Vegetable growers who farm without herbicide pay gangs to weed by hand. They need a laser weeding robot: a self-propelled field machine that drives along a bed by itself, finds weeds between the crop plants and kills them with laser light, without touching the soil. It works from spring to autumn in rain, dust and mud. It must turn on narrow headlands of firm, dry soil. Between farms it travels on a car trailer, and it goes through an ordinary shed door.

The growers' wheel paths and chargers are already there, and dealers stock the wheels, so these are fixed. People walk near the machine, so it must stop by itself when someone comes close.

The maker is a sheet-metal and welding shop with a small machine shop. It has no money for moulds, patterns or press tools, and its welds pull long frames out of true by up to 3 mm either way.

| Target | Value |
|---|---|
| Yearly volume | 40 |
| Build cost | 45,000 euros at most |
| Mass | 1,200 kg at most |
| Length, width, height | 2,600, 1,800, 2,200 mm at most |
| Wheel paths | 1,400 mm between centres |
| Wheels | 750 by 196 mm, six M14 on 140 mm, pilot 90 mm |
| Crop to pass over | bed 800 mm wide, plants 300 mm high |
| Strip weeded in one pass | 850 mm at least |
| Travel speed | 2.5 km/h at least |
| Turning | on the spot |
| Work on one charge, all lasers in use | 3 h at least |
| Recharge from a 48 V, 80 A charger | 8 h at most |
| Stopping distance from full speed | 0.5 m at most |
| Air temperature | 5 to 35 °C |
| Laser light outside the machine | none that can harm a bystander |

# The design

**What the field asks**

At the 1,200 kg limit each wheel carries 1,200 × 9.81 / 4 = 2.94 kN. The hardest regular load is the turn on the spot. With wheels 1,400 apart and 1,380 fore and aft, 0.70 of each tyre's grip acts along the wheel and 0.71 across it. The torque is 2,940 × 0.70 × 0.375 = 772 N m times the soil's grip. I take 0.65 for firm, dry soil, so each wheel needs about 500 N m.

**1. Turn by skidding**

Steered wheels would need less torque. To turn on the spot they must stand at about 45°, where each sweeps (375 + 98) × 0.707 = 334 mm either side of its centre. That reaches in to 366 mm from the middle, through the space where a leg has to stand. Four fixed wheels, driven separately, need no knuckles or steering motors, which also serves the cost limit. The price is scuffed soil and a stiffer frame.

**2. Keep the motors out of the crop**

A gearmotor at axle height, with its 142 mm flange, would hang 375 − 71 = 304 mm above the soil: 4 mm over the plants, in the mud. So each wheel hangs on a hollow leg, 270 by 120 mm. The gearmotor sits 926 mm above the axle, inside the cabinet, and a chain runs down the leg.

- Motor: 48 V, 1.5 kW, 4.8 N m rated and 6.2 peak at 3,000 rpm, with encoder and spring brake.
- Reduction: 80 × 27/15 = 144. At 85 % the wheel gets 580 N m, 750 at peak. At full mass the rated torque serves to a grip of 0.75.
- Speed: 3,000 / 144 = 20.8 rpm, or 2.9 km/h.
- Chain: 750 N m on a 109 mm pitch radius pulls 6.9 kN. The 16B-1 chain breaks at 60 kN, and the reducer's shaft takes 9 kN.
- Reducer: 750 / 1.8 = about 420 N m, against 450. With no losses it would be 496, so the efficiency must be confirmed.
- Tension: two jack screws raise the motor plate by up to 13 mm, which takes up 26 mm in a 2,388 mm chain, or 1.1 % wear. Four M10 bolts then clamp it.
- Axle: 42CrMo4, in two 30210 taper roller bearings back to back. At a grip of 0.75 the side force is 1.57 kN. With the bearing middles 60 mm apart, the outer one carries 2.94 × 150/60 + 1.57 × 375/60 = 17 kN, far below its static rating of about 90 kN.

**3. Legs that bolt on**

One welded frame with four legs would be awkward to turn, weld and machine. Two side frames of two legs each are bolted to the chassis instead. Each leg has six M12 bolts in slots, which take up the 3 mm of weld error, and one dowel. The worst bolt pull is (1.57 × 735 + 2.94 × 235) / 250 / 2 + 1.57 / 6 = 4.0 kN.

The leg is a folded S355 channel with a flat back, both 3.4 mm. Its axle pad is faced and bored after welding, so weld distortion doesn't tilt the axle.

**4. Aim with mirrors, focus at the soil**

A carriage that moves a nozzle is simple but slow. A mirror turns its full 15° in 25 ms at 600°/s; a carriage would have to cover the same 348 mm at 14 m/s. Two mirrors a head swing the beam ±15° each way through a lens of 650 mm focal length, so a head reaches 2 × 650 × tan 15° = 348 mm.

The head plates are 183 mm wide and stand at 215 mm pitch. Three heads would cover 778 mm at that pitch. Four cover 348 + 3 × 215 = 993 mm, and neighbours overlap by 133 mm, so they can share a dense patch.

Plant tissue absorbs carbon dioxide laser light well, and sealed 80 W glass tubes are the cheap way to get it. They need water cooling and high voltage. Each is 1,250 mm long; lying across, it wouldn't fit between the leg pads, 911 mm apart, so all four lie lengthwise. Tubes and heads share one 6.35 mm aluminium bed on four rubber mounts. An aiming camera looks along each beam by way of a 45° combiner. Steering along the bed, telling weeds from crop and killing them are still to be tested.

**5. Weight low, electrics dry**

The 51.2 V, 400 Ah battery weighs 170 kg and hangs between the side panels on a folded S355 tray. Two welded cheeks make the tray a brace between the front and rear tie tubes.

The cabinet is mostly 1.5 mm steel sheet. One chiller cools all four tubes in series. Its blower draws 700 m³/h through the cabinet and out of a side door: 3.5 kW leaves with a rise of about 15 K. The air outlet and the beam windows are open, so rain, dust and mud call for a spray and dust test.

**6. Stop in two steps**

Stop buttons, radars, person sensors and door switches open the laser loop at once and start a controlled stop. After 0.4 s the motors' torque is cut, the spring brakes close and the main contactors open, whatever the computer does. Even with no slowing before then, the machine covers 0.82 × 0.4 = 0.33 m. That leaves 0.17 m for braking, or 0.82² / (2 × 0.17) = 2.0 m/s²; the brakes' torque and all delays must be worked out. The sensors' cover on every side has to be drawn and tried.

**How it is made, at 40 a year**

- Legs, pads, panels, shells, trays: laser cut, folded where needed, welded, powder coated. No special tools.
- Cabinet floor and side doors: turret punched, for their many round holes and slots.
- Frame tubes, bars, bosses: sawn and drilled.
- Axles, housings, hubs, leg discs: turned. Axles are also hardened and ground.
- Scanner bodies and combiner holders: milled from bar.
- End-door gaskets: cut on a steel-rule die; the other foam and the rubber are laser cut.
- Bought: wheels, gearmotors, chains, sprockets, bearings, battery, chiller, tubes, lenses, mirror motors, drives, sensors and switchgear.

**Cables and hoses**

Power leads pass the chiller on its right, and signal leads mostly follow the cabinet's sides. Leads enter the optical bay through 40 mm grommets packed with putty. Leads to the control door have slack at the hinge. Floor, bed and chassis each have a 25 mm² earth lead.

**Order of assembly**

1. Weld and coat chassis, cabinet and legs; machine the axle pads before coating.
2. Screw the cabinet on the chassis.
3. Build the axles into the side frames and bolt these on.
4. Lower the chiller, gearmotors and most of the electrics in through the open roof; the units under the hoods go in by the end doors.
5. Fit the drive sprockets and chains, tension them, close the legs, fit the wheels.
6. Raise the battery on its tray, then the front tray with the wide camera and its lamps.
7. Align the optics on their bed and slide it in from the rear.
8. Fit tail cover, side panels, doors and lids; prove every stop and calibrate the cameras.

For service, chains are seen through two ports in each leg, and the side panels come off for the tubes.

**Check against the brief**

| Target | Verdict |
|---|---|
| Volume | hours for 40 to be worked out; no moulds, patterns or press tools but a cheap steel-rule die for gaskets |
| Cost | not costed, and must be against 45,000 euros before release; skidding, glass tubes, one chiller and flat-cut steel serve it |
| Mass | to be weighed: 900 kg planned, the parts add up nearer 1,030 |
| Length, width, height | met: 2,300 over the door's key, 1,596 over the tyres, 1,920 at the whip aerial; trailer payload and shed doors to be checked with the growers |
| Wheel paths, wheels | met: 1,400 mm; 750 by 196 mm, six M14 on 140, pilot 90 |
| Crop | met: 874 between the axle covers, 352 under the ground sensors |
| Strip | met: 993 mm |
| Speed | met: 2.9 km/h |
| Turning | met by calculation to a grip of 0.75; to be tested on soil. It sweeps a 2.66 m circle: ask the growers if headlands allow it |
| Work on a charge | to be tested: lasers, chiller and controls take 4 × 13 + 15 + 17 = 84 A, which leaves 49 A for driving over 3 h; its real draw must be worked out |
| Recharge | 400 / 80 = 5 h; to be tested, if the growers' chargers suit lithium iron phosphate |
| Stopping | not shown: 0.33 m plus braking, to be worked out, then tested |
| Temperature | to be tested; the electrics should stand about 5 K above the outside air, and the chiller must give 2.2 kW at 40 °C |
| Laser light | **missed**: the space between machine and soil is open. It needs a beam skirt before it may work near people |

Other trade-offs: the battery tray's bolts must be tight before the machine is driven, since the tray braces the frame. The roof's sealing tape must be renewed whenever a lid has been off.

design.py (build123d, millimetres) builds the pieces and their assembly, and ends with product, the parts list, where each made piece names the folder of its shop programs. Its other words: bodies: what moves as one, the first standing still; joins: how the copies of a body hold; joints: a tree, each at 0 in the pose drawn; stops: copies that meet at the end of a range; loops: pins that close a linkage; couples: gears, screws, belts and cables; rolls: how it runs on the floor; cables: drawn only; order: each copy with the way it comes from, and how far; show: about six seconds of the product at work; along: threaded on before the wire is fixed; yearly: how many are made in a year; spec: the ratings, loads, sizes and flows of such a product; drives: what moves each axis. Part 1 of 5:

FILE: design.py
"""Laser weeding robot: four chain-driven legs, skid steering, four CO2 lasers with two-mirror aiming heads.

x runs across the machine, y toward its rear, z up. Leg sizes along x are those of a leg on the +x side, the machine's left.
"""
import math

from build123d import *


# Stock
SKIN, PANEL, TRAY, LEG_T, PLATE, PAD_T, THICK = 1.52, 1.9, 2.28, 3.42, 6.35, 9.53, 12.7
TUBE, TUBE_WALL, TIE_WALL, LIGHT_WALL = 63.5, 3, 4.8, 2.1
PITCH = {3: 0.5, 4: 0.7, 5: 0.8, 6: 1, 8: 1.25, 10: 1.5, 12: 1.75, 14: 2, 16: 2}
CLEAR = {3: 3.4, 4: 4.5, 5: 5.5, 6: 6.6, 8: 9, 10: 11, 12: 13.5, 16: 17.5}

# Wheels
WHEELBASE, TRACK = 1380, 1400
TYRE_D, TYRE_W, LUGS = 750, 196, 22
RIM_D, BEAD_D, BEAD_W, RIM_T, WHEEL_DISC = 460, 406, 156, 4, 6
AXLE_Y, AXLE_Z = WHEELBASE / 2, TYRE_D / 2
STUD_PCD, STUDS, PILOT_D = 140, 6, 90  # six-stud implement wheel, M14 on 140, pilot 90

# Legs
LEG_IN, LEG_D, LEG_W, LEG_Z, LEG_H, LEG_BEND = 465, 120, 270, 218, 1248, 5.5
LEG_OUT, LEG_ROOM = LEG_IN + LEG_D, LEG_IN + LEG_T
DRIVE_Z, SIGHT_Z = 1301, (1070, 835)  # the chain is seen and greased through the ports behind the two small discs
DRIVE_DISC_D, DRIVE_DISC_H, SIGHT_DISC_D, SIGHT_DISC_H, COVER_D, COVER_H = 210, 30, 150, 15, 140, 28
DRIVE_PORT, SIGHT_PORT, COVER_PORT = 150, 110, 96
DISC_PCD, SIGHT_PCD, COVER_PCD, COVER_FLANGE, DISC_SINK, DISC_SINK_D = 185, 132, 122, 10, 6, 10
DRIVE_RING, SIGHT_RING, COVER_RING, HOUSING_RING, CORD, RING_GROOVE = 160, 118, 105, 108, 3, (4, 2.3)  # O-rings: mean diameters, cord, groove
SIGHT_HOLLOW = (51, 10)  # in a small disc's back: radius, depth
PLUG_X, PLUG_Z, PLUG_D, PLUG_PITCH = 50, (711, 947, 1183), 16.66, 1.337  # G3/8 filling plugs; each leg holds 1.5 litres of fluid grease, NLGI 00
BREATHER_Z, PLUG_HOLE = 1430, 17
PLUG_BOSS, FRAME_BOSS, BUFFER_BOSS = (25.4, 9.5), (12.7, 10), (19.05, 20)  # tapped bosses behind thin walls: diameter, length
WELD_CHAMFER = 2  # round a boss, so that its bead can be dressed flush
DISC_BACKING, COVER_BACKING = (172, 198), (108, 136)  # tapped rings inside the leg
RIB_D, RIB_Z = 35, 72  # ribs that lead the axle's moment into the leg's flanks
BOLT_Y, BOLT_Z, DOWEL_Z = 110, (610, 735, 860), 672  # leg to chassis
BOLT_SLOT, DOWEL_SLOT = (20, 14), (16.3, 10.3)  # in the leg pads: they take up 3 either way in the length of the weldments
NUT_BAR = (31.75, 300)
SUMP_WINDOW, SUMP_PITCH, SUMP_EDGE, GASKET_T = (70, 234), 58, (12.5, 9), 1
SUMP_SCREWS = [*[(x, k * SUMP_PITCH) for x in (SUMP_EDGE[0], LEG_D - SUMP_EDGE[0]) for k in range(-2, 3)], *[(LEG_D / 2, s * (LEG_W / 2 - SUMP_EDGE[1])) for s in (-1, 1)]]
LOW_RAIL, LOW_RAIL_X, LOW_RAIL_Z, VENT_D = (50.8, 88.9), 493, 296, 7

# Axle cartridge
SPIGOT_D, AXLE_PAD_D, HOUSING_PCD, HOUSING_FLANGE = 110, 180, 135, (160, 14)
AXLE_PAD_T, SPIGOT_PLAY = 12, 0.1  # the pad is faced to this and bored once the leg is welded; the play comes off the housing's spigot
HOUSING_X, HOUSING_L, HOUSING_GROOVE_Z = 540, 93, 49
TAPER = (50, 90, 21.75, 20, 17)  # 30210: bore, outside, width, cone, cup
AXLE_X, SEAT_D, SEAT_L, THREAD_L, RELIEF, COLLAR_D, COLLAR_X, COLLAR_L = 476, 45, 48, 15, (47.6, 3), 70, 621, 13
HUB_X, HUB_L, HUB_D, HUB_NECK, HUB_FLANGE = COLLAR_X + COLLAR_L + 1, 55, 172, 90, (14, 30)
HUB_BORE, HUB_TAPER, DRAW = 55, 0.1, 2  # one M16 draws the hub on to a taper of 1:10, which carries 1300 N m without its key; the axle ends so far short
AXLE_L = HUB_X + HUB_L - DRAW - AXLE_X
CONE_X = AXLE_X + SEAT_L + THREAD_L
LOCK_NUT_H, SEAL_W, WASHER_D, WASHER_T, LOCK_WASHER = 14, 10, 70, 15.88, (17, 25.4, 3.4)
AXLE_KEY, DRIVE_KEY = (14, 9, 40, 5.5, 3.8), (12, 8, 56, 5, 3.3)  # DIN 6885: width, height, length, depths in shaft and hub
KEYED_D = 52  # the taper's key lies parallel to the axis, as on a shaft of this diameter
AXLE_KEYS = [(SEAT_D / 2 - AXLE_KEY[3], SEAT_L / 2), (KEYED_D / 2 - AXLE_KEY[3], AXLE_L - SEAT_L / 2)]  # floor and middle of each keyway
SLIP, GRIP, CUP_GRIP = 0.03, 0.02, 0.05  # play of a sliding fit, off the shaft; interference of a bearing seat, m6 or M7, and of a wheel bearing's cup, P7

# Chain drive, 16B-1 to ISO 606: it breaks at 60 kN, 8.6 times its pull at peak torque
CHAIN_PITCH, ROLLER, TOOTH_W, LINKS, CHAIN_X = 25.4, 15.88, 16.2, 94, 514
CHAIN_INSIDE, CHAIN_OUTSIDE, LINK_H, LINK_WAIST = 17.02, 32, 21, 16.9
DRIVE_TEETH, AXLE_TEETH, REDUCTION = 15, 27, 80
DRIVE_HUB, AXLE_HUB = (92, 38), (110, 45)  # diameter and length over taper bushes 1615 and 2517, which clamp the sprockets on their shafts
MOTOR_PCD, MOTOR_FLANGE, MOTOR_X, REDUCER_D = 165, (142, 14), LEG_IN - THICK, 120
SHAFT_D, SHAFT_NECK, SHAFT_SHOULDER, SHAFT_L, MOTOR_L = 40, 50, 16, 97, 385
DRIVE_KEY_Z, SHAFT_PORT = 67, 90

# Chain tension: two jack screws draw the gearmotor's plate up its slots, 13 mm for 1.1 % of wear, and four bolts clamp it
MOTOR_PLATE, SLIDE_TRAVEL, SLIDE_Y, SLIDE_Z = (212, 160), (-3, 13), 88, 50
SLIDE_MIDDLE = sum(SLIDE_TRAVEL) / 2
SLIDE_BAR, SLIDE_WASHER = (25.4, 240), (10.5, 20, 2)  # the bars spread the moment of the chain's pull along the leg's back
SLIDE_BOLTS = [(y, z + SLIDE_MIDDLE) for y in (-SLIDE_Y, SLIDE_Y) for z in (-SLIDE_Z, SLIDE_Z)]
JACK_Y, JACK_LUG, JACK_THREAD = 36, 100, 23
JACK_Z = DRIVE_Z + MOTOR_PLATE[1] / 2 + SLIDE_TRAVEL[1] + 0.5

# Chassis
CAB_X, FRAME_PLAY, FRAME_FLOAT = 425, 5, 7  # weldments hold 3 either way: the gap between two of them, and by how much a hole is wider than its screw
FRAME_X, FLOOR_Z, TIE_Z = LEG_IN - PAD_T, 1020.5, 572
RAIL_Y, CROSS_Y = 871, (-AXLE_Y, -230, 230, AXLE_Y)
BAY_X, BAY_Y, BAY_Z = 395, 1095, FLOOR_Z - 1.5 * TUBE
LEDGE = (25.4, 1106)
SIDE_X, SIDE_Z, SIDE_L, SIDE_LIPS, SONAR_AT = LEG_IN + SKIN, 440, 1090, (62, 15), (39, 420)
PANEL_Y, PANEL_Z, PAD_EAR = 530, (587, 938), (40, 30)  # the side panels come off for the laser tubes: their screws, and the pads' ears that take them
PANEL_SCREWS = [(y, z) for y in (-PANEL_Y, PANEL_Y) for z in PANEL_Z]
COLUMN_X, COLUMN_D, COLUMN_Z = CAB_X + FRAME_PLAY, 88.9, (495, 1212)
FRONT_Y = -RAIL_Y - COLUMN_D
AIR_HOOD, AIR_HOOD_Y, AIR_HOOD_Z = (91, 122, 321), -911, COLUMN_Z[1] + PLATE + FRAME_PLAY
HOOD_VENT_Z, HOOD_VENT = (1380, 1485), (2, 9)  # two fields of slots: columns, rows
BAFFLE_X, BAFFLE_H = 45, 235  # it keeps the rain that passes the slots off the fan
HEAD_RAIL, HEAD_RAIL_Z = (888, 50.8), 663
PERSON_Z, PERSON_H = {1: 917, -1: 1085}, 168  # left and right
RADAR, RADAR_AT, RADAR_SCREW = (110, 70, 35), (128, 505), 40  # they watch the way ahead and behind
DATA_PLATE, DATA_PLATE_AT = (140, 50), (20, 922)
FLOOR_BOLT_X, ISOLATOR_X, ISOLATOR_H, ISOLATOR_STUD = 340, 215, 30, 23
FLOOR_WASHER, BED_WASHER = (6.6, 22, 2), (8.4, 16, 1.6)
TRAY_SCREW_X, TRAY_SCREW_Y, TRAY_EDGE = (-390, -130, 130, 390), AXLE_Y + 19, AXLE_Y + 11
HANGER_X, HANGER_Y, SLEEVE, HANGER_WASHER = (-345, 0, 345), AXLE_Y - 9, (19.05, 4), (10.5, 28, 4)  # the outer bolts stand beside the tray's cheeks
HANGERS = [(x, y) for y in (-HANGER_Y, HANGER_Y) for x in HANGER_X]
BAY_TRAY_W, BAY_LIP_Z, BAR_Z, BAR_X, LOOKOUT_Y, FLOOD_X = 848, 676, 617, 365, -785, 215
LOOKOUT_SCREW, FLOOD_SCREW, BAR_LEAD_X = 26, 62, 400
LOOKOUT_SCREW_X = [x + s * span for x, span in ((-FLOOD_X, FLOOD_SCREW), (0, LOOKOUT_SCREW), (FLOOD_X, FLOOD_SCREW)) for s in (-1, 1)]
BATTERY, BATTERY_Z, BATTERY_TRAY = (700, 1000, 180), 445, (734, 1320)
CHEEK_H, TRAY_WINDOW, TRAY_WINDOW_PITCH = 80, (250, 290, 20), (280, 325)  # two cheeks carry the battery from tie tube to tie tube
CHEEK_RISE_Y, CHEEK_ROUND, CHEEK_TOE = (480, 620), 20, 10  # a cheek rises to the wings between these, and ends under each as a gusset above the radar's lead
SOCKET_X, SOCKET_Z, CLAMP, CLAMP_H = (-312, -288), 145, (44, 20, 24), 15  # the battery's leads, and their clamp on the tie tube
CLAMP_X = sum(SOCKET_X) / 2
BATTERY_BOLTS = [(x, y) for x in (-310, 310) for y in (-450, 0, 450)]
TAIL_X, TAIL_TOP, TAIL_SCREW_X = 430, 993, (-300, -100, 100, 300)

# Cabinet
CAB_Y, SEAM_Y, SKIRT_Z, EAVE_Z, ROOF_Z, CREASE_Y, CORNER_R = 1120, 600, 995, 1518, 1588, 810, 3.2
DECK_Z, WALL_X = FLOOR_Z + SKIN, CAB_X - SKIN
ROOF_SLOPE = math.degrees(math.atan2(ROOF_Z - EAVE_Z, CAB_Y - CREASE_Y))
LID_SEAM, LID_LIP, LID_SCREW_X, BOW_ROW, SEAL_T, SEAL_GAP = -435, 20, 290, 11, 4.5, 3
LID_LAP, HOOD_SHORT, LID_SPACER_D = 20, 12, 12  # the lids shed water over the hoods, which rest on the end bows
BOW_Y = (-801, LID_SEAM, 200, 801)
# Two rails and the end bows frame the roof's opening. The lids are bedded on it all round in butyl, which seals by sticking, so the thin sheet needn't press
LAND_Z, ROOF_RAIL, TAPE = ROOF_Z - SEAL_GAP, (19.05, 3.175), (20, 3.5)
BOW_X, BOW_Z = WALL_X - ROOF_RAIL[0], LAND_Z - PLATE
LID_ROWS = {"front": (BOW_Y[0] - BOW_ROW, LID_SEAM - BOW_ROW), "main": (LID_SEAM + BOW_ROW, BOW_Y[2] + BOW_ROW, BOW_Y[3] + BOW_ROW)}
LID_SCREWS = [(x, y) for rows in LID_ROWS.values() for y in rows for x in (-LID_SCREW_X, LID_SCREW_X)]
GNSS_AT, JUNCTION_AT = [(-314, -715), (-314, 510)], (385, 555)
DOOR, DOOR_Z, DOOR_PROUD, DOOR_LAP, FOAM_T = (730, 434), 1258, 9, 18, 11
DOOR_GASKET = (DOOR[0] - 8, DOOR[1] - 8, 6), (DOOR[0] - 32, DOOR[1] - 32, 4)  # outside and window
HINGE_X, HINGE_Y, HINGE_Z = -372, -CAB_Y - 7, (1110, 1406)
DOOR_RIB, DOOR_RIB_Y, DOOR_RIB_X = (25.4, 3.175), (-194, 186), (-335, 295)  # they keep an end door flat on its gasket, and the upper one keeps it from being lifted off
STAY_PINS, STAY_EYE, STAY_TUBE, DOOR_SWING = ((130, 15), (400, 42)), (16, 9.8), (250, 225), 110  # pins on door and cabinet, along and inward from the hinge
STAY_Y, PIVOT = DOOR_RIB_Y[1] - DOOR_RIB[1] / 2, (6, 10, 9.5)  # shoulder screw: shoulder, its length, thread length
STAY_LUG = (16, 20, 18)  # width of its post, and height and depth of the arm that reaches over the door's rib
LOCK_AT, TONGUE_T, RAMP = (322, 42), 5, 4.2
LOCK_HOLE, LOCK_FLATS, LOCK_STUD = (22.5, 20.2), 20, (-86, 10)  # a quarter-turn lock's usual cut-out with four flats; an M5 stud holds its plate's far end
SCREEN, SCREEN_Y, SCREEN_SCREWS = (214, 177, 8), -97, [(x, y) for x in (-99, 99) for y in (-70, 70)]
METER_AT, METER_D = [(x, 50) for x in (-150, -50, 50, 150)], 52
BUTTON_X, BUTTON_Y, BUTTON_D = 147, (-23, -72, -121, -170), 22  # 22.3 holes to IEC 60947-5-1
STOP_AT, LAMP_AT, LAMP_SCREWS = (1094, 1103), (1088, 1190), [(0, -20), (0, 20)]
FRONT_AERIALS, REAR_AERIAL = [(1103, 1505), (1074, 1510)], (930, 1535)
FAN_Z, FAN_SCREWS, FAN_GRILLE = 1400, [(-35.75, -35.75), (35.75, 35.75)], (76, 7, 10)  # grille: diameter, slot, pitch
FAN_FILTER, FAN_T, FAN_GUARD, AIR_INLET = 8, 25, 4, (10, 110)
SIDE_DOOR, SIDE_DOOR_Z = (1100, 472), 1319
SIDE_SCREWS = [*[(260 * k, y) for k in range(-2, 3) for y in (-224, 224)], (-538, 0), (538, 0)]
SIDE_LAP, HOOK_X, HOOK = 25, (-400, 100), (6.5, 10)  # two hooks rest a side door on the wall's sill: throat and lip
SIDE_WINDOW = (SIDE_DOOR[0] - 2 * SIDE_LAP, SIDE_DOOR[1] - 2 * SIDE_LAP)
VENT_SLOT, VENT_PITCH, VENTS = (44, 6), (50, 10), [(-175, -64, 5, 28), (350, -120, 7, 16)]  # middle, columns, rows
MAT_T, MATS = 10, [(260, 286), (346, 170)]  # filter mats behind the vents
MOTOR_COLLAR = (90, 190, 10)  # each half
GRIP_AT, HANDLE_AT, GRIP_SPAN, HANDLE_SPAN = (108, -47), (100, -196), 64, 120
DRIP_BAR, DRIP_AT, DOOR_PLUG_AT, DOOR_PLUG_D = (190, 3.175, 9.525), (378, -7), (440, 84), 16
PULL_Y, PULL_Z, PULL_SPAN = (-972, 570), 1106, 96  # the cabinet's handles
CLIPS_AT, CLIP_H = [(412, -650), (408, -190)], 6  # they hold the whip's lead on the roof
WHIP_AT, WHIP_L, WHIP_LEAN = (555, -610), 370, 8
COAX_AT, COAX_GROMMET = (640, 1440), (20, 12)  # hole, bore
PLINTH, PLINTH_IN, BOW_W, TAG_T = (38.1, 770), 25, 44.45, 0.76

# Electrics on the cabinet floor: length, width, height and places
UNITS = {
    "Servo drive": ((160, 120, 62), [(s * 230, s * y) for s in (1, -1) for y in (-AXLE_Y, AXLE_Y)]),
    "Laser supply": ((150, 200, 95), [(x, -40) for x in (-285, -95, 95, 285)]),
    "Computer": ((240, 170, 95), [(-220, -935)]),
    "Navigation unit": ((120, 90, 45), [(0, -350)]),
    "Purge blower": ((170, 160, 170), [(-240, -440)]),
    "Converter": ((200, 130, 60), [(230, -440)]),
    "Safety relay": ((180, 100, 115), [(20, -935)]),
    "Brake relay": ((70, 90, 90), [(0, -560)]),
    "Brake chopper": ((220, 100, 60), [(200, -245)]),
    "Remote receiver": ((120, 100, 50), [(-200, -245)]),
    "Contactor": ((70, 64, 80), [(4, 920), (114, 920)]),
    "Main fuse": ((110, 110, 40), [(-110, 920)]),
    "Busbar": ((210, 60, 40), [(265, 920)]),
}
EAR, EAR_T = 8, 2
# Isolator switch and charging socket are reached from outside, in the rear shell's right flank; each has a gasket under its flange
INLET_Y, INLET_Z, INLET_FLANGE, INLET_BARREL = 990, {"Isolator switch": 1290, "Charge socket": 1120}, (76, 12), (60, 50)
INLET_SCREWS = [(x, y) for x in (-30, 30) for y in (-30, 30)]
PORT_X, BRACKET, BRACKET_X, BRACKET_Y = 30, (50, 133, 20, 30), 400, (-530, -200, 200, 530)  # bracket: shelf, height, foot, width
POWER_LANE_X = -255  # the power leads pass the chiller on its right
GUARD, GUARD_TAIL, GUARD_SCREWS, GUARD_BRACKET = 40, (14, 6), [(-47, -12), (-47, 12)], (40, 88, 20, 40)  # guard switch: its cube, and the tail that takes its screws
# Their faces stand 8 to 12 from the guard's skin, set by 3 either way in slots; no fixed metal lies within 40 beside or ahead of a face
GUARD_END, GUARD_SIDE_X, GUARD_PANEL, GUARD_SET = (240, -1116), 418, (457, -340), 6
GUARD_RISE = GUARD_BRACKET[1] + TRAY
EARTH_AT = {"floor": (300, 1000), "bed": (300, 705), "chassis": (400, AXLE_Y)}  # each on a spot scraped bare
# The chiller's blower draws 700 m3/h through the cabinet from three filtered vents, and blows it out of the fourth: 3.5 kW leave with a rise of 15 K, the electrics see 5 K
CHILLER, CHILLER_AT, CHILLER_FOOT, CHILLER_FEET = (600, 400, 394), (100, 350), 6, [(x, y) for x in (-250, 250) for y in (-215, 215)]
OUTLET, OUTLET_RIM, OUTLET_T = (354, 184), 15, 6
OUTLET_AT = (CAB_X + SEAL_GAP - 0.7 * OUTLET_T, 345, 1202)
BOARD, BOARD_AT, BOARD_HOLES, STANDOFF = (160, 100, 1.6), (230, -935), [(x, y) for x in (-74, 74) for y in (-44, 44)], 10
OUTPUT_PLUGS = [(11.5 * k - 63, 40) for k in range(12)]  # four shutters, three signal lamps, two fans, two flood lamps, light bar
INPUT_PLUGS = {"supply": (-55, -40), "link": (-32, -40), "door": (0, -40), "left sensor": (33, -40), "right sensor": (53, -40)}
GROMMET_D = 40
GROMMETS = [*[(x, -795) for x in (-295, -100, 100, 295)], (-95, 105), (95, 105), (-PORT_X, 600), (-239, 1008), (PORT_X, 600), (191, 815)]  # packed with sealing putty round the leads
CLINCH = {3: (4.2, 6.3, 1.5), 5: (6.4, 8.7, 2), 6: (8.7, 11, 4)}  # self-clinching nuts: hole, body, height

# Optics. A head's sizes count from its exit axis on the bed's top face.
HEAD_PITCH, HEAD_Y = 215, -890
HEAD_X = [(k - 1.5) * HEAD_PITCH for k in range(4)]
BED, BED_Z = (418, -945, 730), TIE_Z + TUBE + ISOLATOR_H + PLATE
BEAM_X, BEAM_H, SWING = -24, 50, 7.5
SCANNER, SCANNER_X, CHAMBER = (95.25, 69.85), -11.5, (-9, 70, 48, 10)  # chamber: middle, length, width, corner
REACH, HEAD_PLATE_T, HEAD_PLATE = SCANNER[1] / 2, 4.76, (-85, 98, -45, 40)
SCANNER_H = BEAM_H + REACH - HEAD_PLATE_T
SERVO, GALVO_D, GALVO_SCREW, INLET_D = (68, 72), 22, 15, 18
TAP_DEPTH = {3: 8, 4: 11, 5: 12, 6: 12}
SERVO_SCREWS = [(x, y) for x in (-29, 29) for y in (-29, 29)]
SCANNER_FEET = [(x, y) for x in (-52, 29) for y in (-28, 28)]
DRIVER, DRIVER_X, DRIVER_SCREW = (50, 60, 28), 70, 20
LENS_D, LENS_CLEAR, LENS_SCREW, EXIT = 104, 84, 59, (44, 56, 6)  # the beam's corners need 77 at the lens and 39 x 51 under the bed
PURGE_AT, PURGE_BUSH, BEAM_WINDOW = (62, 50), (12, 8), (104, 112, 10)
COMBINER_Y, HOLDER, HOLDER_SCREW, COMBINER = 80, (63.5, 75), 20, (38.1, 3)
APERTURE, GLASS_SEAT = 34, (COMBINER[0] + 0.2, THICK / 2 + COMBINER[1])
BEAM_BOX, TEE_AT = (76.2, 88.9), (-6, 58)  # it shuts the beam in from shutter to scanner, and its wall takes the combiner's stray reflection
BEAM_BOX_Y, LASER_X = REACH + BEAM_BOX[1] / 2, BEAM_X - 1.5  # the combiner shifts the beam by so much
CAMERA, CAMERA_X, CAMERA_LENS, CAMERA_SCREW, POST = 29, 57, 28, 7, 25.4
SHUTTER, SHUTTER_SCREW, BEAM_SLEEVE = (56, 82, 28), 18, (39.6, 48, 25)
SHUTTER_Y = REACH + BEAM_BOX[1] + SHUTTER[2] / 2
LASER_Y, LASER_D, LASER_L, SADDLE_Y = 160, 80, 1250, (470, 1100)
# A tube lies in two rings, each a saddle and a cap screwed hard together; three nylon screws in each hold it and aim it, by 3 either way
SADDLE_W, SADDLE_R, SADDLE_FLAT, SADDLE_SCREW, CAP_SCREW, CAP_LUG = 124, 44.5, 56, 30, 52, 35
TUBE_PAD, AIM_ANGLES, AIM_SCREW = (1.5, 16), (90, 210, 330), 25
STIFFENER, STIFFENER_X = (25.4, 50.8, 1440), (BEAM_X - HEAD_PITCH, BEAM_X + HEAD_PITCH)

ON_BASE, UNDER, FROM_LEFT = (Align.CENTER, Align.CENTER, Align.MIN), (Align.CENTER, Align.CENTER, Align.MAX), (Align.MIN, Align.CENTER, Align.CENTER)
WAYS = {"+X": ((0, 1, 0), (1, 0, 0)), "-X": ((0, -1, 0), (-1, 0, 0)), "+Y": ((-1, 0, 0), (0, 1, 0)),
        "-Y": ((1, 0, 0), (0, -1, 0)), "+Z": ((1, 0, 0), (0, 0, 1)), "-Z": ((1, 0, 0), (0, 0, -1))}


def facing(way, x=0, y=0, z=0, turn=0):
    """A place whose z points that way; on an upright face its y points up."""
    return Plane((x, y, z), *WAYS[way]).location * Rot(0, 0, turn)


def ring_of(pcd, count, start=0):
    return [tuple(Vector(pcd / 2, 0).rotate(Axis.Z, start + 360 * k / count))[:2] for k in range(count)]


def outline(points):
    """A face through (x, y) corners; a third number rounds that corner."""
    face = Face(Wire.make_polygon([p[:2] for p in points]))
    for x, y, *radius in points:
        if radius:
            face = face.fillet_2d(radius[0], [face.vertices().sort_by_distance((x, y, 0))[0]])
    return face


def bevelled(profile):
    """The (radius, z) corners of a turned profile; a third number chamfers that corner."""
    corners = []
    for k, (r, z, *size) in enumerate(profile):
        here, beside = Vector(r, z), (profile[k - 1], profile[(k + 1) % len(profile)])
        corners += [here + (Vector(*p[:2]) - here).normalized() * size[0] for p in beside] if size else [here]
    return [(p.X, p.Y) for p in corners]


def half_section(profile):
    return Plane.XZ * outline(bevelled(profile))


def folded(points, t, r):
    """The section of a bent sheet: one face runs through the points, the metal lies to its left."""
    path = [Vector(*p) for p in points]
    left = [(b - a).normalized().rotate(Axis.Z, 90) for a, b in zip(path, path[1:])]
    near, far = [points[0]], [tuple(path[0] + left[0] * t)[:2]]
    for p, a, b in zip(path[1:], left, left[1:]):
        outside = a.cross(b).Z > 0
        near.append((p.X, p.Y, r + t * outside))
        far.append((*tuple(p + (a + b) * (t / (1 + a.dot(b))))[:2], r + t * (not outside)))
    return outline([*near, points[-1], tuple(path[-1] + left[-1] * t)[:2], *far[::-1]])


def box_section(w, h, wall):
    with BuildSketch() as section:
        RectangleRounded(w, h, 2 * wall)
        RectangleRounded(w - 2 * wall, h - 2 * wall, wall, mode=Mode.SUBTRACT)
    return section.sketch


def holes(d, points):
    """Round holes in the sketch that is being drawn."""
    with Locations(*points):
        Circle(d / 2, mode=Mode.SUBTRACT)


def blind_hole(d, depth, tapped=False):
    """A drilled hole down -z at each current place; under a thread the tap drill runs three pitches on."""
    core, end = (d - PITCH[d], depth + 3 * PITCH[d]) if tapped else (d, depth)
    step = [(d / 2, -depth), (core / 2, -depth)] if tapped else []
    add(Solid.revolve(half_section([(0, 0), (d / 2, 0), *step, (core / 2, -end), (0, -end - 0.3 * core)]), 360, Axis.Z), mode=Mode.SUBTRACT)


# ---------------------------------------------------------------- Legs

def leg_plan():
    return outline([(0, -LEG_W / 2), (LEG_D, -LEG_W / 2, LEG_BEND + LEG_T), (LEG_D, LEG_W / 2, LEG_BEND + LEG_T), (0, LEG_W / 2)])


SIGHT_TAPS = [(LEG_D, y, at + z - LEG_Z) for at in SIGHT_Z for y, z in ring_of(SIGHT_PCD, 4, 45)]


def make_leg_channel():
    with BuildPart() as channel:
        extrude(folded([(0, -LEG_W / 2), (LEG_D, -LEG_W / 2), (LEG_D, LEG_W / 2), (0, LEG_W / 2)], LEG_T, LEG_BEND), LEG_H, (0, 0, 1))
        with BuildSketch(facing("+X", LEG_D, 0, -LEG_Z)):
            with Locations((0, DRIVE_Z)):
                Circle(DRIVE_PORT / 2 + 0.25)
            with Locations(*[(0, z) for z in SIGHT_Z]):
                Circle(SIGHT_PORT / 2 + 0.5)
            with Locations((0, AXLE_Z)):
                Circle(SPIGOT_D / 2 + 1)
                with Locations(*ring_of(HOUSING_PCD, 6)):
                    Circle(CLEAR[10] / 2)  # the taps run out here
            with Locations(*[(x, DRIVE_Z + y) for x, y in ring_of(DISC_PCD, 6)]):
                Circle(CLEAR[5] / 2)
        extrude(amount=-LEG_T, mode=Mode.SUBTRACT)
        with Locations(*[facing("+Y", PLUG_X, 0, z - LEG_Z) for z in PLUG_Z]):
            Hole(PLUG_HOLE / 2)
        with Locations(*[facing("+X", *at) for at in SIGHT_TAPS]):
            Hole(5 / 2, 2 * LEG_T)
    return channel.part


def make_leg_back():
    with BuildPart() as back:
        with BuildSketch():
            Rectangle(LEG_W - 2 * LEG_T, LEG_H, align=(Align.CENTER, Align.MIN))
            with Locations((0, -LEG_Z)):
                holes(COVER_PORT, [(0, AXLE_Z)])
                holes(SHAFT_PORT, [(0, DRIVE_Z)])
                holes(CLEAR[10], [(y, DRIVE_Z + z) for y, z in SLIDE_BOLTS])
                holes(CLEAR[5], [(x, AXLE_Z + y) for x, y in ring_of(COVER_PCD, 4, 45)])
                holes(14, [*[(y, z) for y in (-BOLT_Y, BOLT_Y) for z in BOLT_Z], (BOLT_Y, DOWEL_Z)])
                holes(PLUG_HOLE, [(0, BREATHER_Z)])
        extrude(amount=LEG_T)
    return back.part


def make_leg_cap():
    with BuildPart() as cap:
        extrude(leg_plan(), LEG_T, (0, 0, 1))
    return cap.part


def make_leg_foot():
    with BuildPart() as foot:
        with BuildSketch():
            add(leg_plan())
            with Locations((LEG_D / 2, 0)):
                RectangleRounded(*SUMP_WINDOW, 6, mode=Mode.SUBTRACT)  # the axle sprocket goes in here
            holes(6, SUMP_SCREWS)
        extrude(amount=PAD_T)
    return foot.part


def make_sump_plate():
    with BuildPart() as plate:
        with BuildSketch():
            add(leg_plan())
            holes(CLEAR[6], SUMP_SCREWS)
        extrude(amount=LEG_T)
    return plate.part


def make_sump_gasket():
    with BuildPart() as gasket:
        with BuildSketch():
            add(leg_plan())
            with Locations((LEG_D / 2, 0)):
                RectangleRounded(*SUMP_WINDOW, 6, mode=Mode.SUBTRACT)
            holes(CLEAR[6], SUMP_SCREWS)
        extrude(amount=GASKET_T)
    return gasket.part


AXLE_PAD = [(SPIGOT_D / 2, 0), (AXLE_PAD_D / 2, 0), (AXLE_PAD_D / 2, AXLE_PAD_T), (SPIGOT_D / 2, AXLE_PAD_T, 1)]


def make_axle_pad():
    with BuildPart() as pad:
        revolve(half_section(AXLE_PAD), Axis.Z)
        with Locations(*ring_of(HOUSING_PCD, 6)):
            Hole(10 / 2)
    return pad.part


def make_leg_rib():
    half = LEG_W / 2 - LEG_T
    with BuildPart() as rib:
        extrude(outline([(-RIB_D, -half), (0, -half, LEG_BEND), (0, half, LEG_BEND), (-RIB_D, half)]), PLATE, (0, 0, 1))
    return rib.part


def backing(diameters, screws):
    with BuildPart() as ring:
        with BuildSketch():
            Circle(diameters[1] / 2)
            Circle(diameters[0] / 2, mode=Mode.SUBTRACT)
            holes(5, screws)
        extrude(amount=PLATE)
    return ring.part


def make_disc_backing():
    return backing(DISC_BACKING, ring_of(DISC_PCD, 6))


def make_cover_backing():
    return backing(COVER_BACKING, ring_of(COVER_PCD, 4, 45))


def boss(size, thread_d):
    with BuildPart() as bush:
        Cylinder(size[0] / 2, size[1], align=ON_BASE)
        Hole(thread_d / 2)
    return bush.part


def make_plug_boss():
    return boss(PLUG_BOSS, PLUG_D)


def make_motor_plate(bore=SPIGOT_D, tapped=True):
    with BuildPart() as plate:
        with BuildSketch():
            RectangleRounded(*MOTOR_PLATE, 8)
            Circle(bore / 2, mode=Mode.SUBTRACT)
            holes(10, ring_of(MOTOR_PCD, 4, 45))
            with GridLocations(2 * SLIDE_Y, 2 * SLIDE_Z, 2, 2):
                SlotCenterToCenter(SLIDE_TRAVEL[1] - SLIDE_TRAVEL[0], CLEAR[10], rotation=90, mode=Mode.SUBTRACT)
        extrude(amount=THICK)
        if tapped:
            with Locations(*[facing("+Y", y, MOTOR_PLATE[1] / 2, THICK / 2) for y in (-JACK_Y, JACK_Y)]):
                blind_hole(6, JACK_THREAD, tapped=True)
    return plate.part


def make_slide_bar():
    with BuildPart() as bar:
        with BuildSketch():
            Rectangle(*SLIDE_BAR)
            holes(10, [(0, -SLIDE_Z), (0, SLIDE_Z)])
        extrude(amount=THICK)
    return bar.part


def make_jack_lug():
    with BuildPart() as lug:
        with BuildSketch():
            Rectangle(THICK, JACK_LUG)
            holes(CLEAR[6], [(0, -JACK_Y), (0, JACK_Y)])
        extrude(amount=THICK)
    return lug.part


def make_nut_bar():
    with BuildPart() as bar:
        with BuildSketch():
            Rectangle(*NUT_BAR)
            holes(12, [(0, z - BOLT_Z[1]) for z in BOLT_Z])
            holes(10, [(0, DOWEL_Z - BOLT_Z[1])])
        extrude(amount=THICK)
    return bar.part


def make_low_rail():
    with BuildPart() as rail:
        extrude(Plane.XZ * box_section(*LOW_RAIL, LIGHT_WALL), (WHEELBASE - LEG_W) / 2, both=True)
        with Locations(facing("-Z", z=-LOW_RAIL[1] / 2)):
            Hole(VENT_D / 2, 2 * LIGHT_WALL)  # vent and drain
    return rail.part


# ---------------------------------------------------------------- Axles and covers

FLANGE_Z, SPIGOT_R = LEG_OUT + AXLE_PAD_T - HOUSING_X, (SPIGOT_D - SPIGOT_PLAY) / 2
CUP_Z = (CONE_X + TAPER[2] - HOUSING_X, COLLAR_X - TAPER[2] - HOUSING_X)
CUP_R = (TAPER[1] - CUP_GRIP) / 2
HOUSING = [(CUP_R, 0, 1), (SPIGOT_R, 0, 1), (SPIGOT_R, FLANGE_Z), (HOUSING_FLANGE[0] / 2, FLANGE_Z, 1),
           (HOUSING_FLANGE[0] / 2, FLANGE_Z + HOUSING_FLANGE[1], 1), (SPIGOT_D / 2, FLANGE_Z + HOUSING_FLANGE[1]), (SPIGOT_D / 2, HOUSING_L, 1),
           (CUP_R, HOUSING_L, 1), (CUP_R, CUP_Z[1]), (40, CUP_Z[1]), (40, CUP_Z[0]), (CUP_R, CUP_Z[0])]
HOUSING_GROOVE = (SPIGOT_D - 2 * RING_GROOVE[1], HOUSING_GROOVE_Z, HOUSING_GROOVE_Z + RING_GROOVE[0])
SEAT_R, JOURNAL_R, RELIEF_Z, COLLAR_Z = (SEAT_D - SLIP) / 2, (TAPER[0] + GRIP) / 2, SEAT_L + THREAD_L, COLLAR_X - AXLE_X


def taper_r(x):
    """The radius of the hub's bore, at a place across the machine."""
    return (HUB_BORE - HUB_TAPER * (x - HUB_X)) / 2


AXLE = [(0, 0), (SEAT_R, 0, 1), (SEAT_R, SEAT_L), (TAPER[0] / 2, SEAT_L, 1), (TAPER[0] / 2, RELIEF_Z), (JOURNAL_R, RELIEF_Z + RELIEF[1]),
        (JOURNAL_R, COLLAR_Z), (COLLAR_D / 2, COLLAR_Z, 1.5), (COLLAR_D / 2, COLLAR_Z + COLLAR_L, 0.5),
        (taper_r(COLLAR_X + COLLAR_L) + GRIP / 2, COLLAR_Z + COLLAR_L), (taper_r(AXLE_X + AXLE_L) + GRIP / 2, AXLE_L, 1), (0, AXLE_L)]
HUB = [(HUB_BORE / 2, 0, 1), (HUB_NECK / 2, 0, 1), (HUB_NECK / 2, HUB_FLANGE[0]), (HUB_D / 2, HUB_FLANGE[0], 1), (HUB_D / 2, HUB_FLANGE[1], 1),
       (PILOT_D / 2 - 0.1, HUB_FLANGE[1]), (PILOT_D / 2 - 0.1, HUB_L, 2), (taper_r(HUB_X + HUB_L), HUB_L, 0.5)]
POCKET_R, POCKET_Z, COVER_POCKET, COVER_DEPTH = 70, 25, 44, 22
DRIVE_DISC = [(0, POCKET_Z), (POCKET_R, POCKET_Z), (POCKET_R, -4, 1), (DRIVE_PORT / 2, -4, 1), (DRIVE_PORT / 2, 0), (DRIVE_DISC_D / 2, 0, 0.5),
              (DRIVE_DISC_D / 2, DRIVE_DISC_H, 2), (0, DRIVE_DISC_H)]
SIGHT_DISC = [(0, SIGHT_HOLLOW[1]), SIGHT_HOLLOW, (SIGHT_HOLLOW[0], -4), (SIGHT_PORT / 2, -4, 1), (SIGHT_PORT / 2, 0),
              (SIGHT_DISC_D / 2, 0, 0.5), (SIGHT_DISC_D / 2, SIGHT_DISC_H, 2), (0, SIGHT_DISC_H)]
COVER = [(0, COVER_DEPTH), (COVER_POCKET, COVER_DEPTH), (COVER_POCKET, -3), (COVER_PORT / 2 - 0.25, -3, 1), (COVER_PORT / 2 - 0.25, 0), (COVER_D / 2, 0, 0.5),
         (COVER_D / 2, COVER_FLANGE, 1), (52, COVER_FLANGE), (52, COVER_H, 5), (0, COVER_H)]
END_THREAD = 30


def groove(d0, d1, z0, z1):
    return half_section([(d0 / 2, z0), (d1 / 2, z0), (d1 / 2, z1), (d0 / 2, z1)])


def ring_groove(mean):
    return groove(mean - RING_GROOVE[0], mean + RING_GROOVE[0], 0, RING_GROOVE[1])


def hub_keyway(bore, key):
    return outline([(0, -key[0] / 2), (bore / 2 + key[4], -key[0] / 2), (bore / 2 + key[4], key[0] / 2), (0, key[0] / 2)])


def make_axle_housing():
    with BuildPart() as housing:
        revolve(half_section(HOUSING), Axis.Z)
        revolve(groove(HOUSING_GROOVE[0], SPIGOT_D, *HOUSING_GROOVE[1:]), Axis.Z, mode=Mode.SUBTRACT)
        with Locations(*ring_of(HOUSING_PCD, 6)):
            Hole(CLEAR[10] / 2)
    return housing.part


def make_axle():
    with BuildPart() as axle:
        revolve(half_section(AXLE), Axis.Z)
        revolve(groove(RELIEF[0], COLLAR_D, RELIEF_Z, RELIEF_Z + RELIEF[1]), Axis.Z, mode=Mode.SUBTRACT)
        with BuildSketch(*[facing("+X", floor, 0, z) for floor, z in AXLE_KEYS]):
            SlotOverall(AXLE_KEY[2], AXLE_KEY[0], rotation=90)
        extrude(amount=AXLE_KEY[1], mode=Mode.SUBTRACT)
        with Locations((0, 0, AXLE_L)):
            blind_hole(16, END_THREAD, tapped=True)
    return axle.part


def make_wheel_hub():
    with BuildPart() as hub:
        revolve(half_section(HUB), Axis.Z)
        extrude(hub_keyway(KEYED_D, AXLE_KEY), HUB_L, (0, 0, 1), mode=Mode.SUBTRACT)
        with Locations(*ring_of(STUD_PCD, STUDS)):
            Hole(14 / 2)
    return hub.part


def make_end_washer():
    with BuildPart() as washer:
        Cylinder(WASHER_D / 2, WASHER_T, align=ON_BASE)
        Hole(CLEAR[16] / 2)
    return washer.part


def make_drive_disc():
    with BuildPart() as disc:
        revolve(half_section(DRIVE_DISC), Axis.Z)
        revolve(ring_groove(DRIVE_RING), Axis.Z, mode=Mode.SUBTRACT)
        with Locations(*[(x, y, DRIVE_DISC_H) for x, y in ring_of(DISC_PCD, 6)]):
            CounterBoreHole(CLEAR[5] / 2, DISC_SINK_D / 2, DISC_SINK)
    return disc.part


def make_inspection_disc():
    """A fixed guard over the chain: it comes off only with a key, by four sunk screws"""
    with BuildPart() as disc:
        revolve(half_section(SIGHT_DISC), Axis.Z)
        revolve(ring_groove(SIGHT_RING), Axis.Z, mode=Mode.SUBTRACT)
        with Locations(*[(x, y, SIGHT_DISC_H) for x, y in ring_of(SIGHT_PCD, 4, 45)]):
            CounterBoreHole(CLEAR[5] / 2, DISC_SINK_D / 2, DISC_SINK)
    return disc.part


def make_axle_cover():
    with BuildPart() as cover:
        revolve(half_section(COVER), Axis.Z)
        revolve(ring_groove(COVER_RING), Axis.Z, mode=Mode.SUBTRACT)
        with Locations(*ring_of(COVER_PCD, 4, 45)):
            Hole(CLEAR[5] / 2)
    return cover.part


# ---------------------------------------------------------------- Sprockets and chain, bought

def pitch_radius(teeth):
    return CHAIN_PITCH / 2 / math.sin(math.pi / teeth)


def tip_radius(teeth):
    return round(pitch_radius(teeth) + 5.7, 1)


def tooth_rim(teeth):
    """The rim's corners, from its inner face over the narrowed tips to its outer face."""
    tip, half = tip_radius(teeth), TOOTH_W / 2
    return [(tip - 13, -half), (tip, 2.5 - half), (tip, half - 2.5), (tip - 13, half)]


def tooth_gap(teeth):
    """The roller's seat and both flanks to ISO 606, about +x: the points of three arcs, from tip to tip."""
    seat, flank, p = 0.505 * ROLLER, 0.12 * ROLLER * (teeth + 2), pitch_radius(teeth)
    way = Vector(-1, 0).rotate(Axis.Z, 45 / teeth - 68)
    end, centre = Vector(p, 0) + way * seat, Vector(p, 0) + way * (seat + flank)
    sweep = math.degrees(0.85 * ROLLER / flank)
    half = [centre + (end - centre).rotate(Axis.Z, sweep * f) for f in (1, 0.5, 0)]
    return [*[(v.X, v.Y) for v in half], (p - seat, 0), *[(v.X, -v.Y) for v in half[::-1]]]


def tooth_gaps(teeth):
    points = tooth_gap(teeth)
    with BuildSketch() as gap:
        with BuildLine():
            for k in (0, 2, 4):
                ThreePointArc(*points[k:k + 3])
            Polyline(points[-1], (points[-1][0] + 3, points[-1][1]), (points[0][0] + 3, points[0][1]), points[0])
        make_face()
    return [gap.face().rotate(Axis.Z, 360 * k / teeth) for k in range(teeth)]


def taper_sprocket(teeth, bore, key, hub, side):
    """Sprocket, split bush and its two screws as one solid, drawn tight as the screws press the bush on its shaft; the hub lies on that side of the teeth"""
    flat, end = -side * TOOTH_W / 2, side * (hub[1] - TOOTH_W / 2)
    with BuildPart() as sprocket:
        revolve(half_section([(bore / 2, flat, 1), *tooth_rim(teeth)[::side], (hub[0] / 2, -flat), (hub[0] / 2, end, 1), (bore / 2, end, 1)]), Axis.Z)
        extrude(tooth_gaps(teeth), TOOTH_W, both=True, mode=Mode.SUBTRACT)
        extrude(hub_keyway(bore, key), hub[1], both=True, mode=Mode.SUBTRACT)
    return sprocket.part


def make_drive_sprocket():
    return taper_sprocket(DRIVE_TEETH, SHAFT_D - SLIP - GRIP, DRIVE_KEY, DRIVE_HUB, 1)


def make_axle_sprocket():
    return taper_sprocket(AXLE_TEETH, SEAT_D - SLIP - GRIP, AXLE_KEY, AXLE_HUB, -1)


def chain_run():
    """The chain's pins in the leg's side view, and how far axle and drive are turned to take them."""
    wheels = [(Vector(0, AXLE_Z), AXLE_TEETH), (Vector(0, DRIVE_Z), DRIVE_TEETH)]
    spoke = lambda k, angle: wheels[k][0] + Vector(pitch_radius(wheels[k][1]), 0).rotate(Axis.Z, angle)
    leaves = [math.degrees(math.atan2((b - a).Y, (b - a).X) - math.acos((pitch_radius(m) - pitch_radius(n)) / (b - a).length))
              for (a, m), (b, n) in zip(wheels, wheels[1:] + wheels[:1])]
    wraps = [(leaves[k] - leaves[k - 1]) % 360 * wheels[k][1] / 360 for k in range(2)]
    spans = [(spoke(k, leaves[k]), spoke(1 - k, leaves[k])) for k in range(2)]
    step = sum((b - a).length for a, b in spans) / (LINKS - sum(wraps))
    pins, turns, s = [], [], 0
    for k, (a, b) in enumerate(spans):
        tooth = 360 / wheels[k][1]
        turns.append((leaves[k - 1] + (math.ceil(s) - s) * tooth) % tooth)
        pins += [spoke(k, leaves[k - 1] + (i - s) * tooth) for i in range(math.ceil(s), math.ceil(s + wraps[k]))]
        s += wraps[k]
        end = s + (b - a).length / step
        pins += [a + (b - a).normalized() * (i - s) * step for i in range(math.ceil(s), min(math.ceil(end), LINKS))]
        s = end
    return pins, turns


CHAIN_PINS, (AXLE_TURN, DRIVE_TURN) = chain_run()


def make_chain():
    """Plates, rollers and pins as one closed loop"""
    links = [Location((p + q) / 2, math.degrees(math.atan2(q.Y - p.Y, q.X - p.X))) for p, q in zip(CHAIN_PINS, CHAIN_PINS[1:] + CHAIN_PINS[:1])]
    with BuildPart() as chain:
        with BuildSketch(Plane.XY.offset(CHAIN_INSIDE / 2), Plane.XY.offset(-CHAIN_OUTSIDE / 2)):
            with Locations(*CHAIN_PINS):
                Circle(LINK_H / 2)
            with Locations(*links):
                Rectangle(CHAIN_PITCH - 4, LINK_WAIST)
        extrude(amount=(CHAIN_OUTSIDE - CHAIN_INSIDE) / 2)
        with Locations(*CHAIN_PINS):
            Cylinder(ROLLER / 2, CHAIN_INSIDE + 2)
    return chain.part


# ---------------------------------------------------------------- Chassis

def boss_seat(size, wall):
    CounterSinkHole(size[0] / 2, size[0] / 2 + WELD_CHAMFER, 2 * wall, 90)


def make_side_rail():
    with BuildPart() as rail:
        extrude(Plane.XZ * box_section(TUBE, TUBE, TUBE_WALL), RAIL_Y, both=True)
    return rail.part


SWITCH_POST_TAPS = [(0, y, TUBE / 2) for _, y in GUARD_SCREWS]


def make_switch_post():
    """An offcut of the ledge's tube; it holds a side panel's guard switch clear of the side rail"""
    with BuildPart() as post:
        extrude(Plane.XZ * box_section(LEDGE[0], TUBE, LIGHT_WALL), GUARD / 2, both=True)
        with Locations(*SWITCH_POST_TAPS):
            Hole(4 / 2, 2 * LIGHT_WALL)
    return post.part


def make_cross_tube():
    with BuildPart() as tube:
        extrude(Plane.YZ * box_section(TUBE, TUBE, TUBE_WALL), FRAME_X - TUBE, both=True)
        with Locations((-FLOOR_BOLT_X, 0, TUBE / 2), (FLOOR_BOLT_X, 0, TUBE / 2)):
            boss_seat(FRAME_BOSS, TUBE_WALL)
    return tube.part


def make_tie_tube():
    with BuildPart() as tube:
        extrude(Plane.YZ * box_section(TUBE, TUBE, TIE_WALL), FRAME_X, both=True)
        with Locations((-ISOLATOR_X, 0, TUBE / 2), (ISOLATOR_X, 0, TUBE / 2)):
            boss_seat(BUFFER_BOSS, TIE_WALL)
        with Locations((-EARTH_AT["chassis"][0], 0, TUBE / 2)):
            Hole(6 / 2, 2 * TIE_WALL)
        with Locations((-CLAMP_X, 0, TUBE / 2), *[(x, AXLE_Y - TRAY_SCREW_Y, -TUBE / 2) for x in TRAY_SCREW_X]):
            Hole(5 / 2, 2 * TIE_WALL)
        with Locations(*[(x, AXLE_Y - HANGER_Y) for x in HANGER_X]):
            Hole(SLEEVE[0] / 2)
    return tube.part


def make_tie_sleeve():
    """It keeps the battery's bolts from crushing the tie tube."""
    d, wall = SLEEVE
    with BuildPart() as sleeve:
        Cylinder(d / 2, TUBE, align=ON_BASE)
        Hole(d / 2 - wall)
    return sleeve.part


def make_frame_boss():
    return boss(FRAME_BOSS, 6)


def make_buffer_boss():
    return boss(BUFFER_BOSS, 8)


def mitre_plan(half):
    """The plan of a frame tube along x whose long side lies toward -y."""
    return outline([(-half, -TUBE / 2), (half, -TUBE / 2), (half - TUBE, TUBE / 2), (TUBE - half, TUBE / 2)])


def make_bay_rail():
    with BuildPart() as rail:
        extrude(Plane.YZ * box_section(TUBE, TUBE, LIGHT_WALL), BAY_Y, both=True)
        extrude(mitre_plan(BAY_Y), TUBE, both=True, mode=Mode.INTERSECT)
        with Locations((0, 0, -TUBE / 2)):
            Hole(VENT_D / 2, 2 * LIGHT_WALL)  # vent and drain
    return rail.part


def end_beam(screws):
    with BuildPart() as beam:
        extrude(Plane.YZ * box_section(TUBE, TUBE, TUBE_WALL), BAY_X, both=True)
        extrude(mitre_plan(BAY_X), TUBE, both=True, mode=Mode.INTERSECT)
        for x in screws:
            with Locations(facing("-Y", x, -TUBE / 2)):
                boss_seat(FRAME_BOSS, TUBE_WALL)
    return beam.part


def make_front_beam():
    return end_beam([])


def make_rear_beam():
    return end_beam(TAIL_SCREW_X)


PAD_SCREWS = [(PANEL_Y - AXLE_Y, z - TIE_Z) for z in PANEL_Z]

def make_leg_pad():
    with BuildPart() as pad:
        with BuildSketch():
            with Locations((-LEG_W / 2, 0)):
                Rectangle(RAIL_Y - AXLE_Y + LEG_W / 2, FLOOR_Z - TIE_Z, align=(Align.MIN, Align.MIN))
            with Locations((0, -TIE_Z)):
                with Locations(*[(-LEG_W / 2, z) for z in PANEL_Z]):
                    RectangleRounded(2 * PAD_EAR[0], PAD_EAR[1], 6)
                with Locations((0, 785)):
                    RectangleRounded(170, 230, 30, mode=Mode.SUBTRACT)  # a window between the bolts
                with Locations(*[(y, z) for y in (-BOLT_Y, BOLT_Y) for z in BOLT_Z]):
                    SlotOverall(*BOLT_SLOT, mode=Mode.SUBTRACT)
                with Locations((-BOLT_Y, DOWEL_Z), (BOLT_Y, DOWEL_Z)):
                    SlotOverall(*DOWEL_SLOT, mode=Mode.SUBTRACT)
            holes(6, PAD_SCREWS)
        extrude(amount=PAD_T)
    return pad.part


def make_ledge():
    with BuildPart() as ledge:
        extrude(Plane.XZ * box_section(LEDGE[0], TUBE, LIGHT_WALL), LEDGE[1] / 2, both=True)
    return ledge.part


def make_side_panel():
    """Unscrewed, it hangs on the pads' ears by its upper lip."""
    high = FLOOR_Z - TUBE - 0.5 - SIDE_Z
    with BuildPart() as panel:
        extrude(Plane.XZ * folded([(-SIDE_LIPS[0], 0), (0, 0), (0, high), (-SIDE_LIPS[1], high)], SKIN, SKIN), SIDE_L / 2, both=True)
        with Locations((-SONAR_AT[0], -SONAR_AT[1]), (-SONAR_AT[0], SONAR_AT[1])):
            Hole(16.5 / 2, 2 * SKIN)  # ground sensor at the rear, drain at the front
        with Locations(*[facing("+X", 0, y, z - SIDE_Z) for y, z in PANEL_SCREWS]):
            Hole(9 / 2, 2 * SKIN)
    return panel.part


def make_data_plate():
    with BuildPart() as plate:
        with BuildSketch():
            RectangleRounded(*DATA_PLATE, 4)
        extrude(amount=TAG_T)
    return plate.part


def sensor_ears(side):
    return [PERSON_Z[side] + s * (PERSON_H / 2 + EAR) for s in (-1, 1)]


def column(side):
    with BuildPart() as tube:
        extrude(box_section(TUBE, COLUMN_D, TUBE_WALL), COLUMN_Z[1] - COLUMN_Z[0])
        with Locations(*[facing("+X", TUBE / 2, 0, z - COLUMN_Z[0]) for z in sensor_ears(side)]):
            boss_seat(FRAME_BOSS, TUBE_WALL)
    return tube.part


def make_column():
    return column(1)


def make_right_column():
    return column(-1)


def make_column_plate():
    deep, wide, _ = AIR_HOOD
    with BuildPart() as plate:
        with BuildSketch():
            RectangleRounded(deep - FRAME_PLAY, wide, 4)
            with Locations(((deep - FRAME_PLAY) / 2 - 5 - AIR_INLET[0] / 2, 0)):
                RectangleRounded(*AIR_INLET, 3, mode=Mode.SUBTRACT)  # air comes in and rain runs out
        extrude(amount=PLATE)
    return plate.part


def make_head_rail():
    with BuildPart() as rail:
        with BuildSketch():
            Rectangle(*HEAD_RAIL)
            holes(CLEAR[5], [(x, 0) for x in HEAD_X])
        extrude(amount=THICK)
    return rail.part


def make_bay_tray():
    """Its origin is the middle of the front lower edge."""
    low = TIE_Z - TRAY
    with BuildPart() as tray:
        extrude(Plane.YZ * folded([(0, BAY_LIP_Z - low), (0, 0), (-TRAY_EDGE - FRONT_Y, 0)], TRAY, TRAY), BAY_TRAY_W / 2, both=True)
        with BuildSketch():
            with Locations(*[(x, HEAD_Y - FRONT_Y) for x in HEAD_X]):
                RectangleRounded(*BEAM_WINDOW)
            with Locations(*[(x, -TRAY_SCREW_Y - FRONT_Y) for x in TRAY_SCREW_X]):
                Circle(CLEAR[5] / 2)
            with Locations((0, LOOKOUT_Y - FRONT_Y)):
                Circle(17)
                with Locations((-FLOOD_X, 0), (FLOOD_X, 0)):
                    RectangleRounded(100, 44, 5)
                with Locations(*[(x, 0) for x in LOOKOUT_SCREW_X]):
                    Circle(CLEAR[5] / 2)
        extrude(amount=TRAY, mode=Mode.SUBTRACT)
        with BuildSketch(Plane.XZ):
            with Locations(*[(x, HEAD_RAIL_Z - low) for x in HEAD_X]):
                Circle(CLINCH[5][0] / 2)
            with Locations((-BAR_X, BAR_Z - low), (BAR_X, BAR_Z - low)):
                Circle(CLEAR[6] / 2)
            with Locations((BAR_LEAD_X, BAR_Z - low)):
                Circle(4)
        extrude(amount=-TRAY, mode=Mode.SUBTRACT)
    return tray.part


def make_battery_tray():
    (wide, long), high, wing = BATTERY_TRAY, TIE_Z - TRAY - BATTERY_Z, TRAY_EDGE - FRAME_PLAY
    with BuildPart() as tray:
        extrude(Plane.YZ * folded([(-wing, high), (-long / 2, high), (-long / 2, 0), (long / 2, 0), (long / 2, high), (wing, high)], TRAY, TRAY), wide / 2, both=True)
        with Locations(*HANGERS):
            Hole((10 + FRAME_FLOAT) / 2)
        with Locations(*BATTERY_BOLTS):
            Hole(CLEAR[8] / 2)
        with Locations(*[facing("+Y", s * (RADAR_AT[0] + x), -s * long / 2, RADAR_AT[1] - BATTERY_Z) for s in (-1, 1) for x in (-RADAR_SCREW, RADAR_SCREW)]):
            Hole(CLEAR[5] / 2, 2 * TRAY)
        with BuildSketch():
            with GridLocations(*TRAY_WINDOW_PITCH, 2, 3):
                RectangleRounded(*TRAY_WINDOW)
        extrude(amount=TRAY, mode=Mode.SUBTRACT)
    return tray.part


def make_tray_cheek():
    """It is welded to the tray's edge along floor, end walls and wings, so that the tray braces the chassis in a skid turn."""
    half, wing, top = BATTERY_TRAY[1] / 2, TRAY_EDGE - FRAME_PLAY, TIE_Z - TRAY / 2 - BATTERY_Z
    end = [(half, 0), (half, CHEEK_H, CHEEK_ROUND), (wing, top - CHEEK_TOE), (wing, top), (CHEEK_RISE_Y[1], top, CHEEK_ROUND), (CHEEK_RISE_Y[0], CHEEK_H, CHEEK_ROUND)]
    with BuildPart() as cheek:
        extrude(outline([*end, *[(-y, *rest) for y, *rest in reversed(end)]]), LEG_T, (0, 0, 1))
    return cheek.part


def make_tail_cover():
    deep = BAY_Y + SKIN - RAIL_Y - 2
    with BuildPart() as cover:
        extrude(folded([(TAIL_X, -deep), (TAIL_X, 0), (-TAIL_X, 0), (-TAIL_X, -deep)], SKIN, CORNER_R), TAIL_TOP - TIE_Z, (0, 0, 1))
        with Locations(*[facing("+Y", x, 0, BAY_Z - TIE_Z) for x in TAIL_SCREW_X]):
            Hole(CLEAR[6] / 2, 2 * SKIN)
    return cover.part


def make_tail_floor():
    front = TRAY_EDGE - BAY_Y - SKIN
    with BuildPart() as floor:
        with BuildSketch():
            add(outline([(-TAIL_X, front, 4), (TAIL_X, front, 4), (TAIL_X, 0, CORNER_R + SKIN), (-TAIL_X, 0, CORNER_R + SKIN)]))
            holes(CLEAR[5], [(x, TRAY_SCREW_Y - BAY_Y - SKIN) for x in TRAY_SCREW_X])
        extrude(amount=SKIN)
    return floor.part
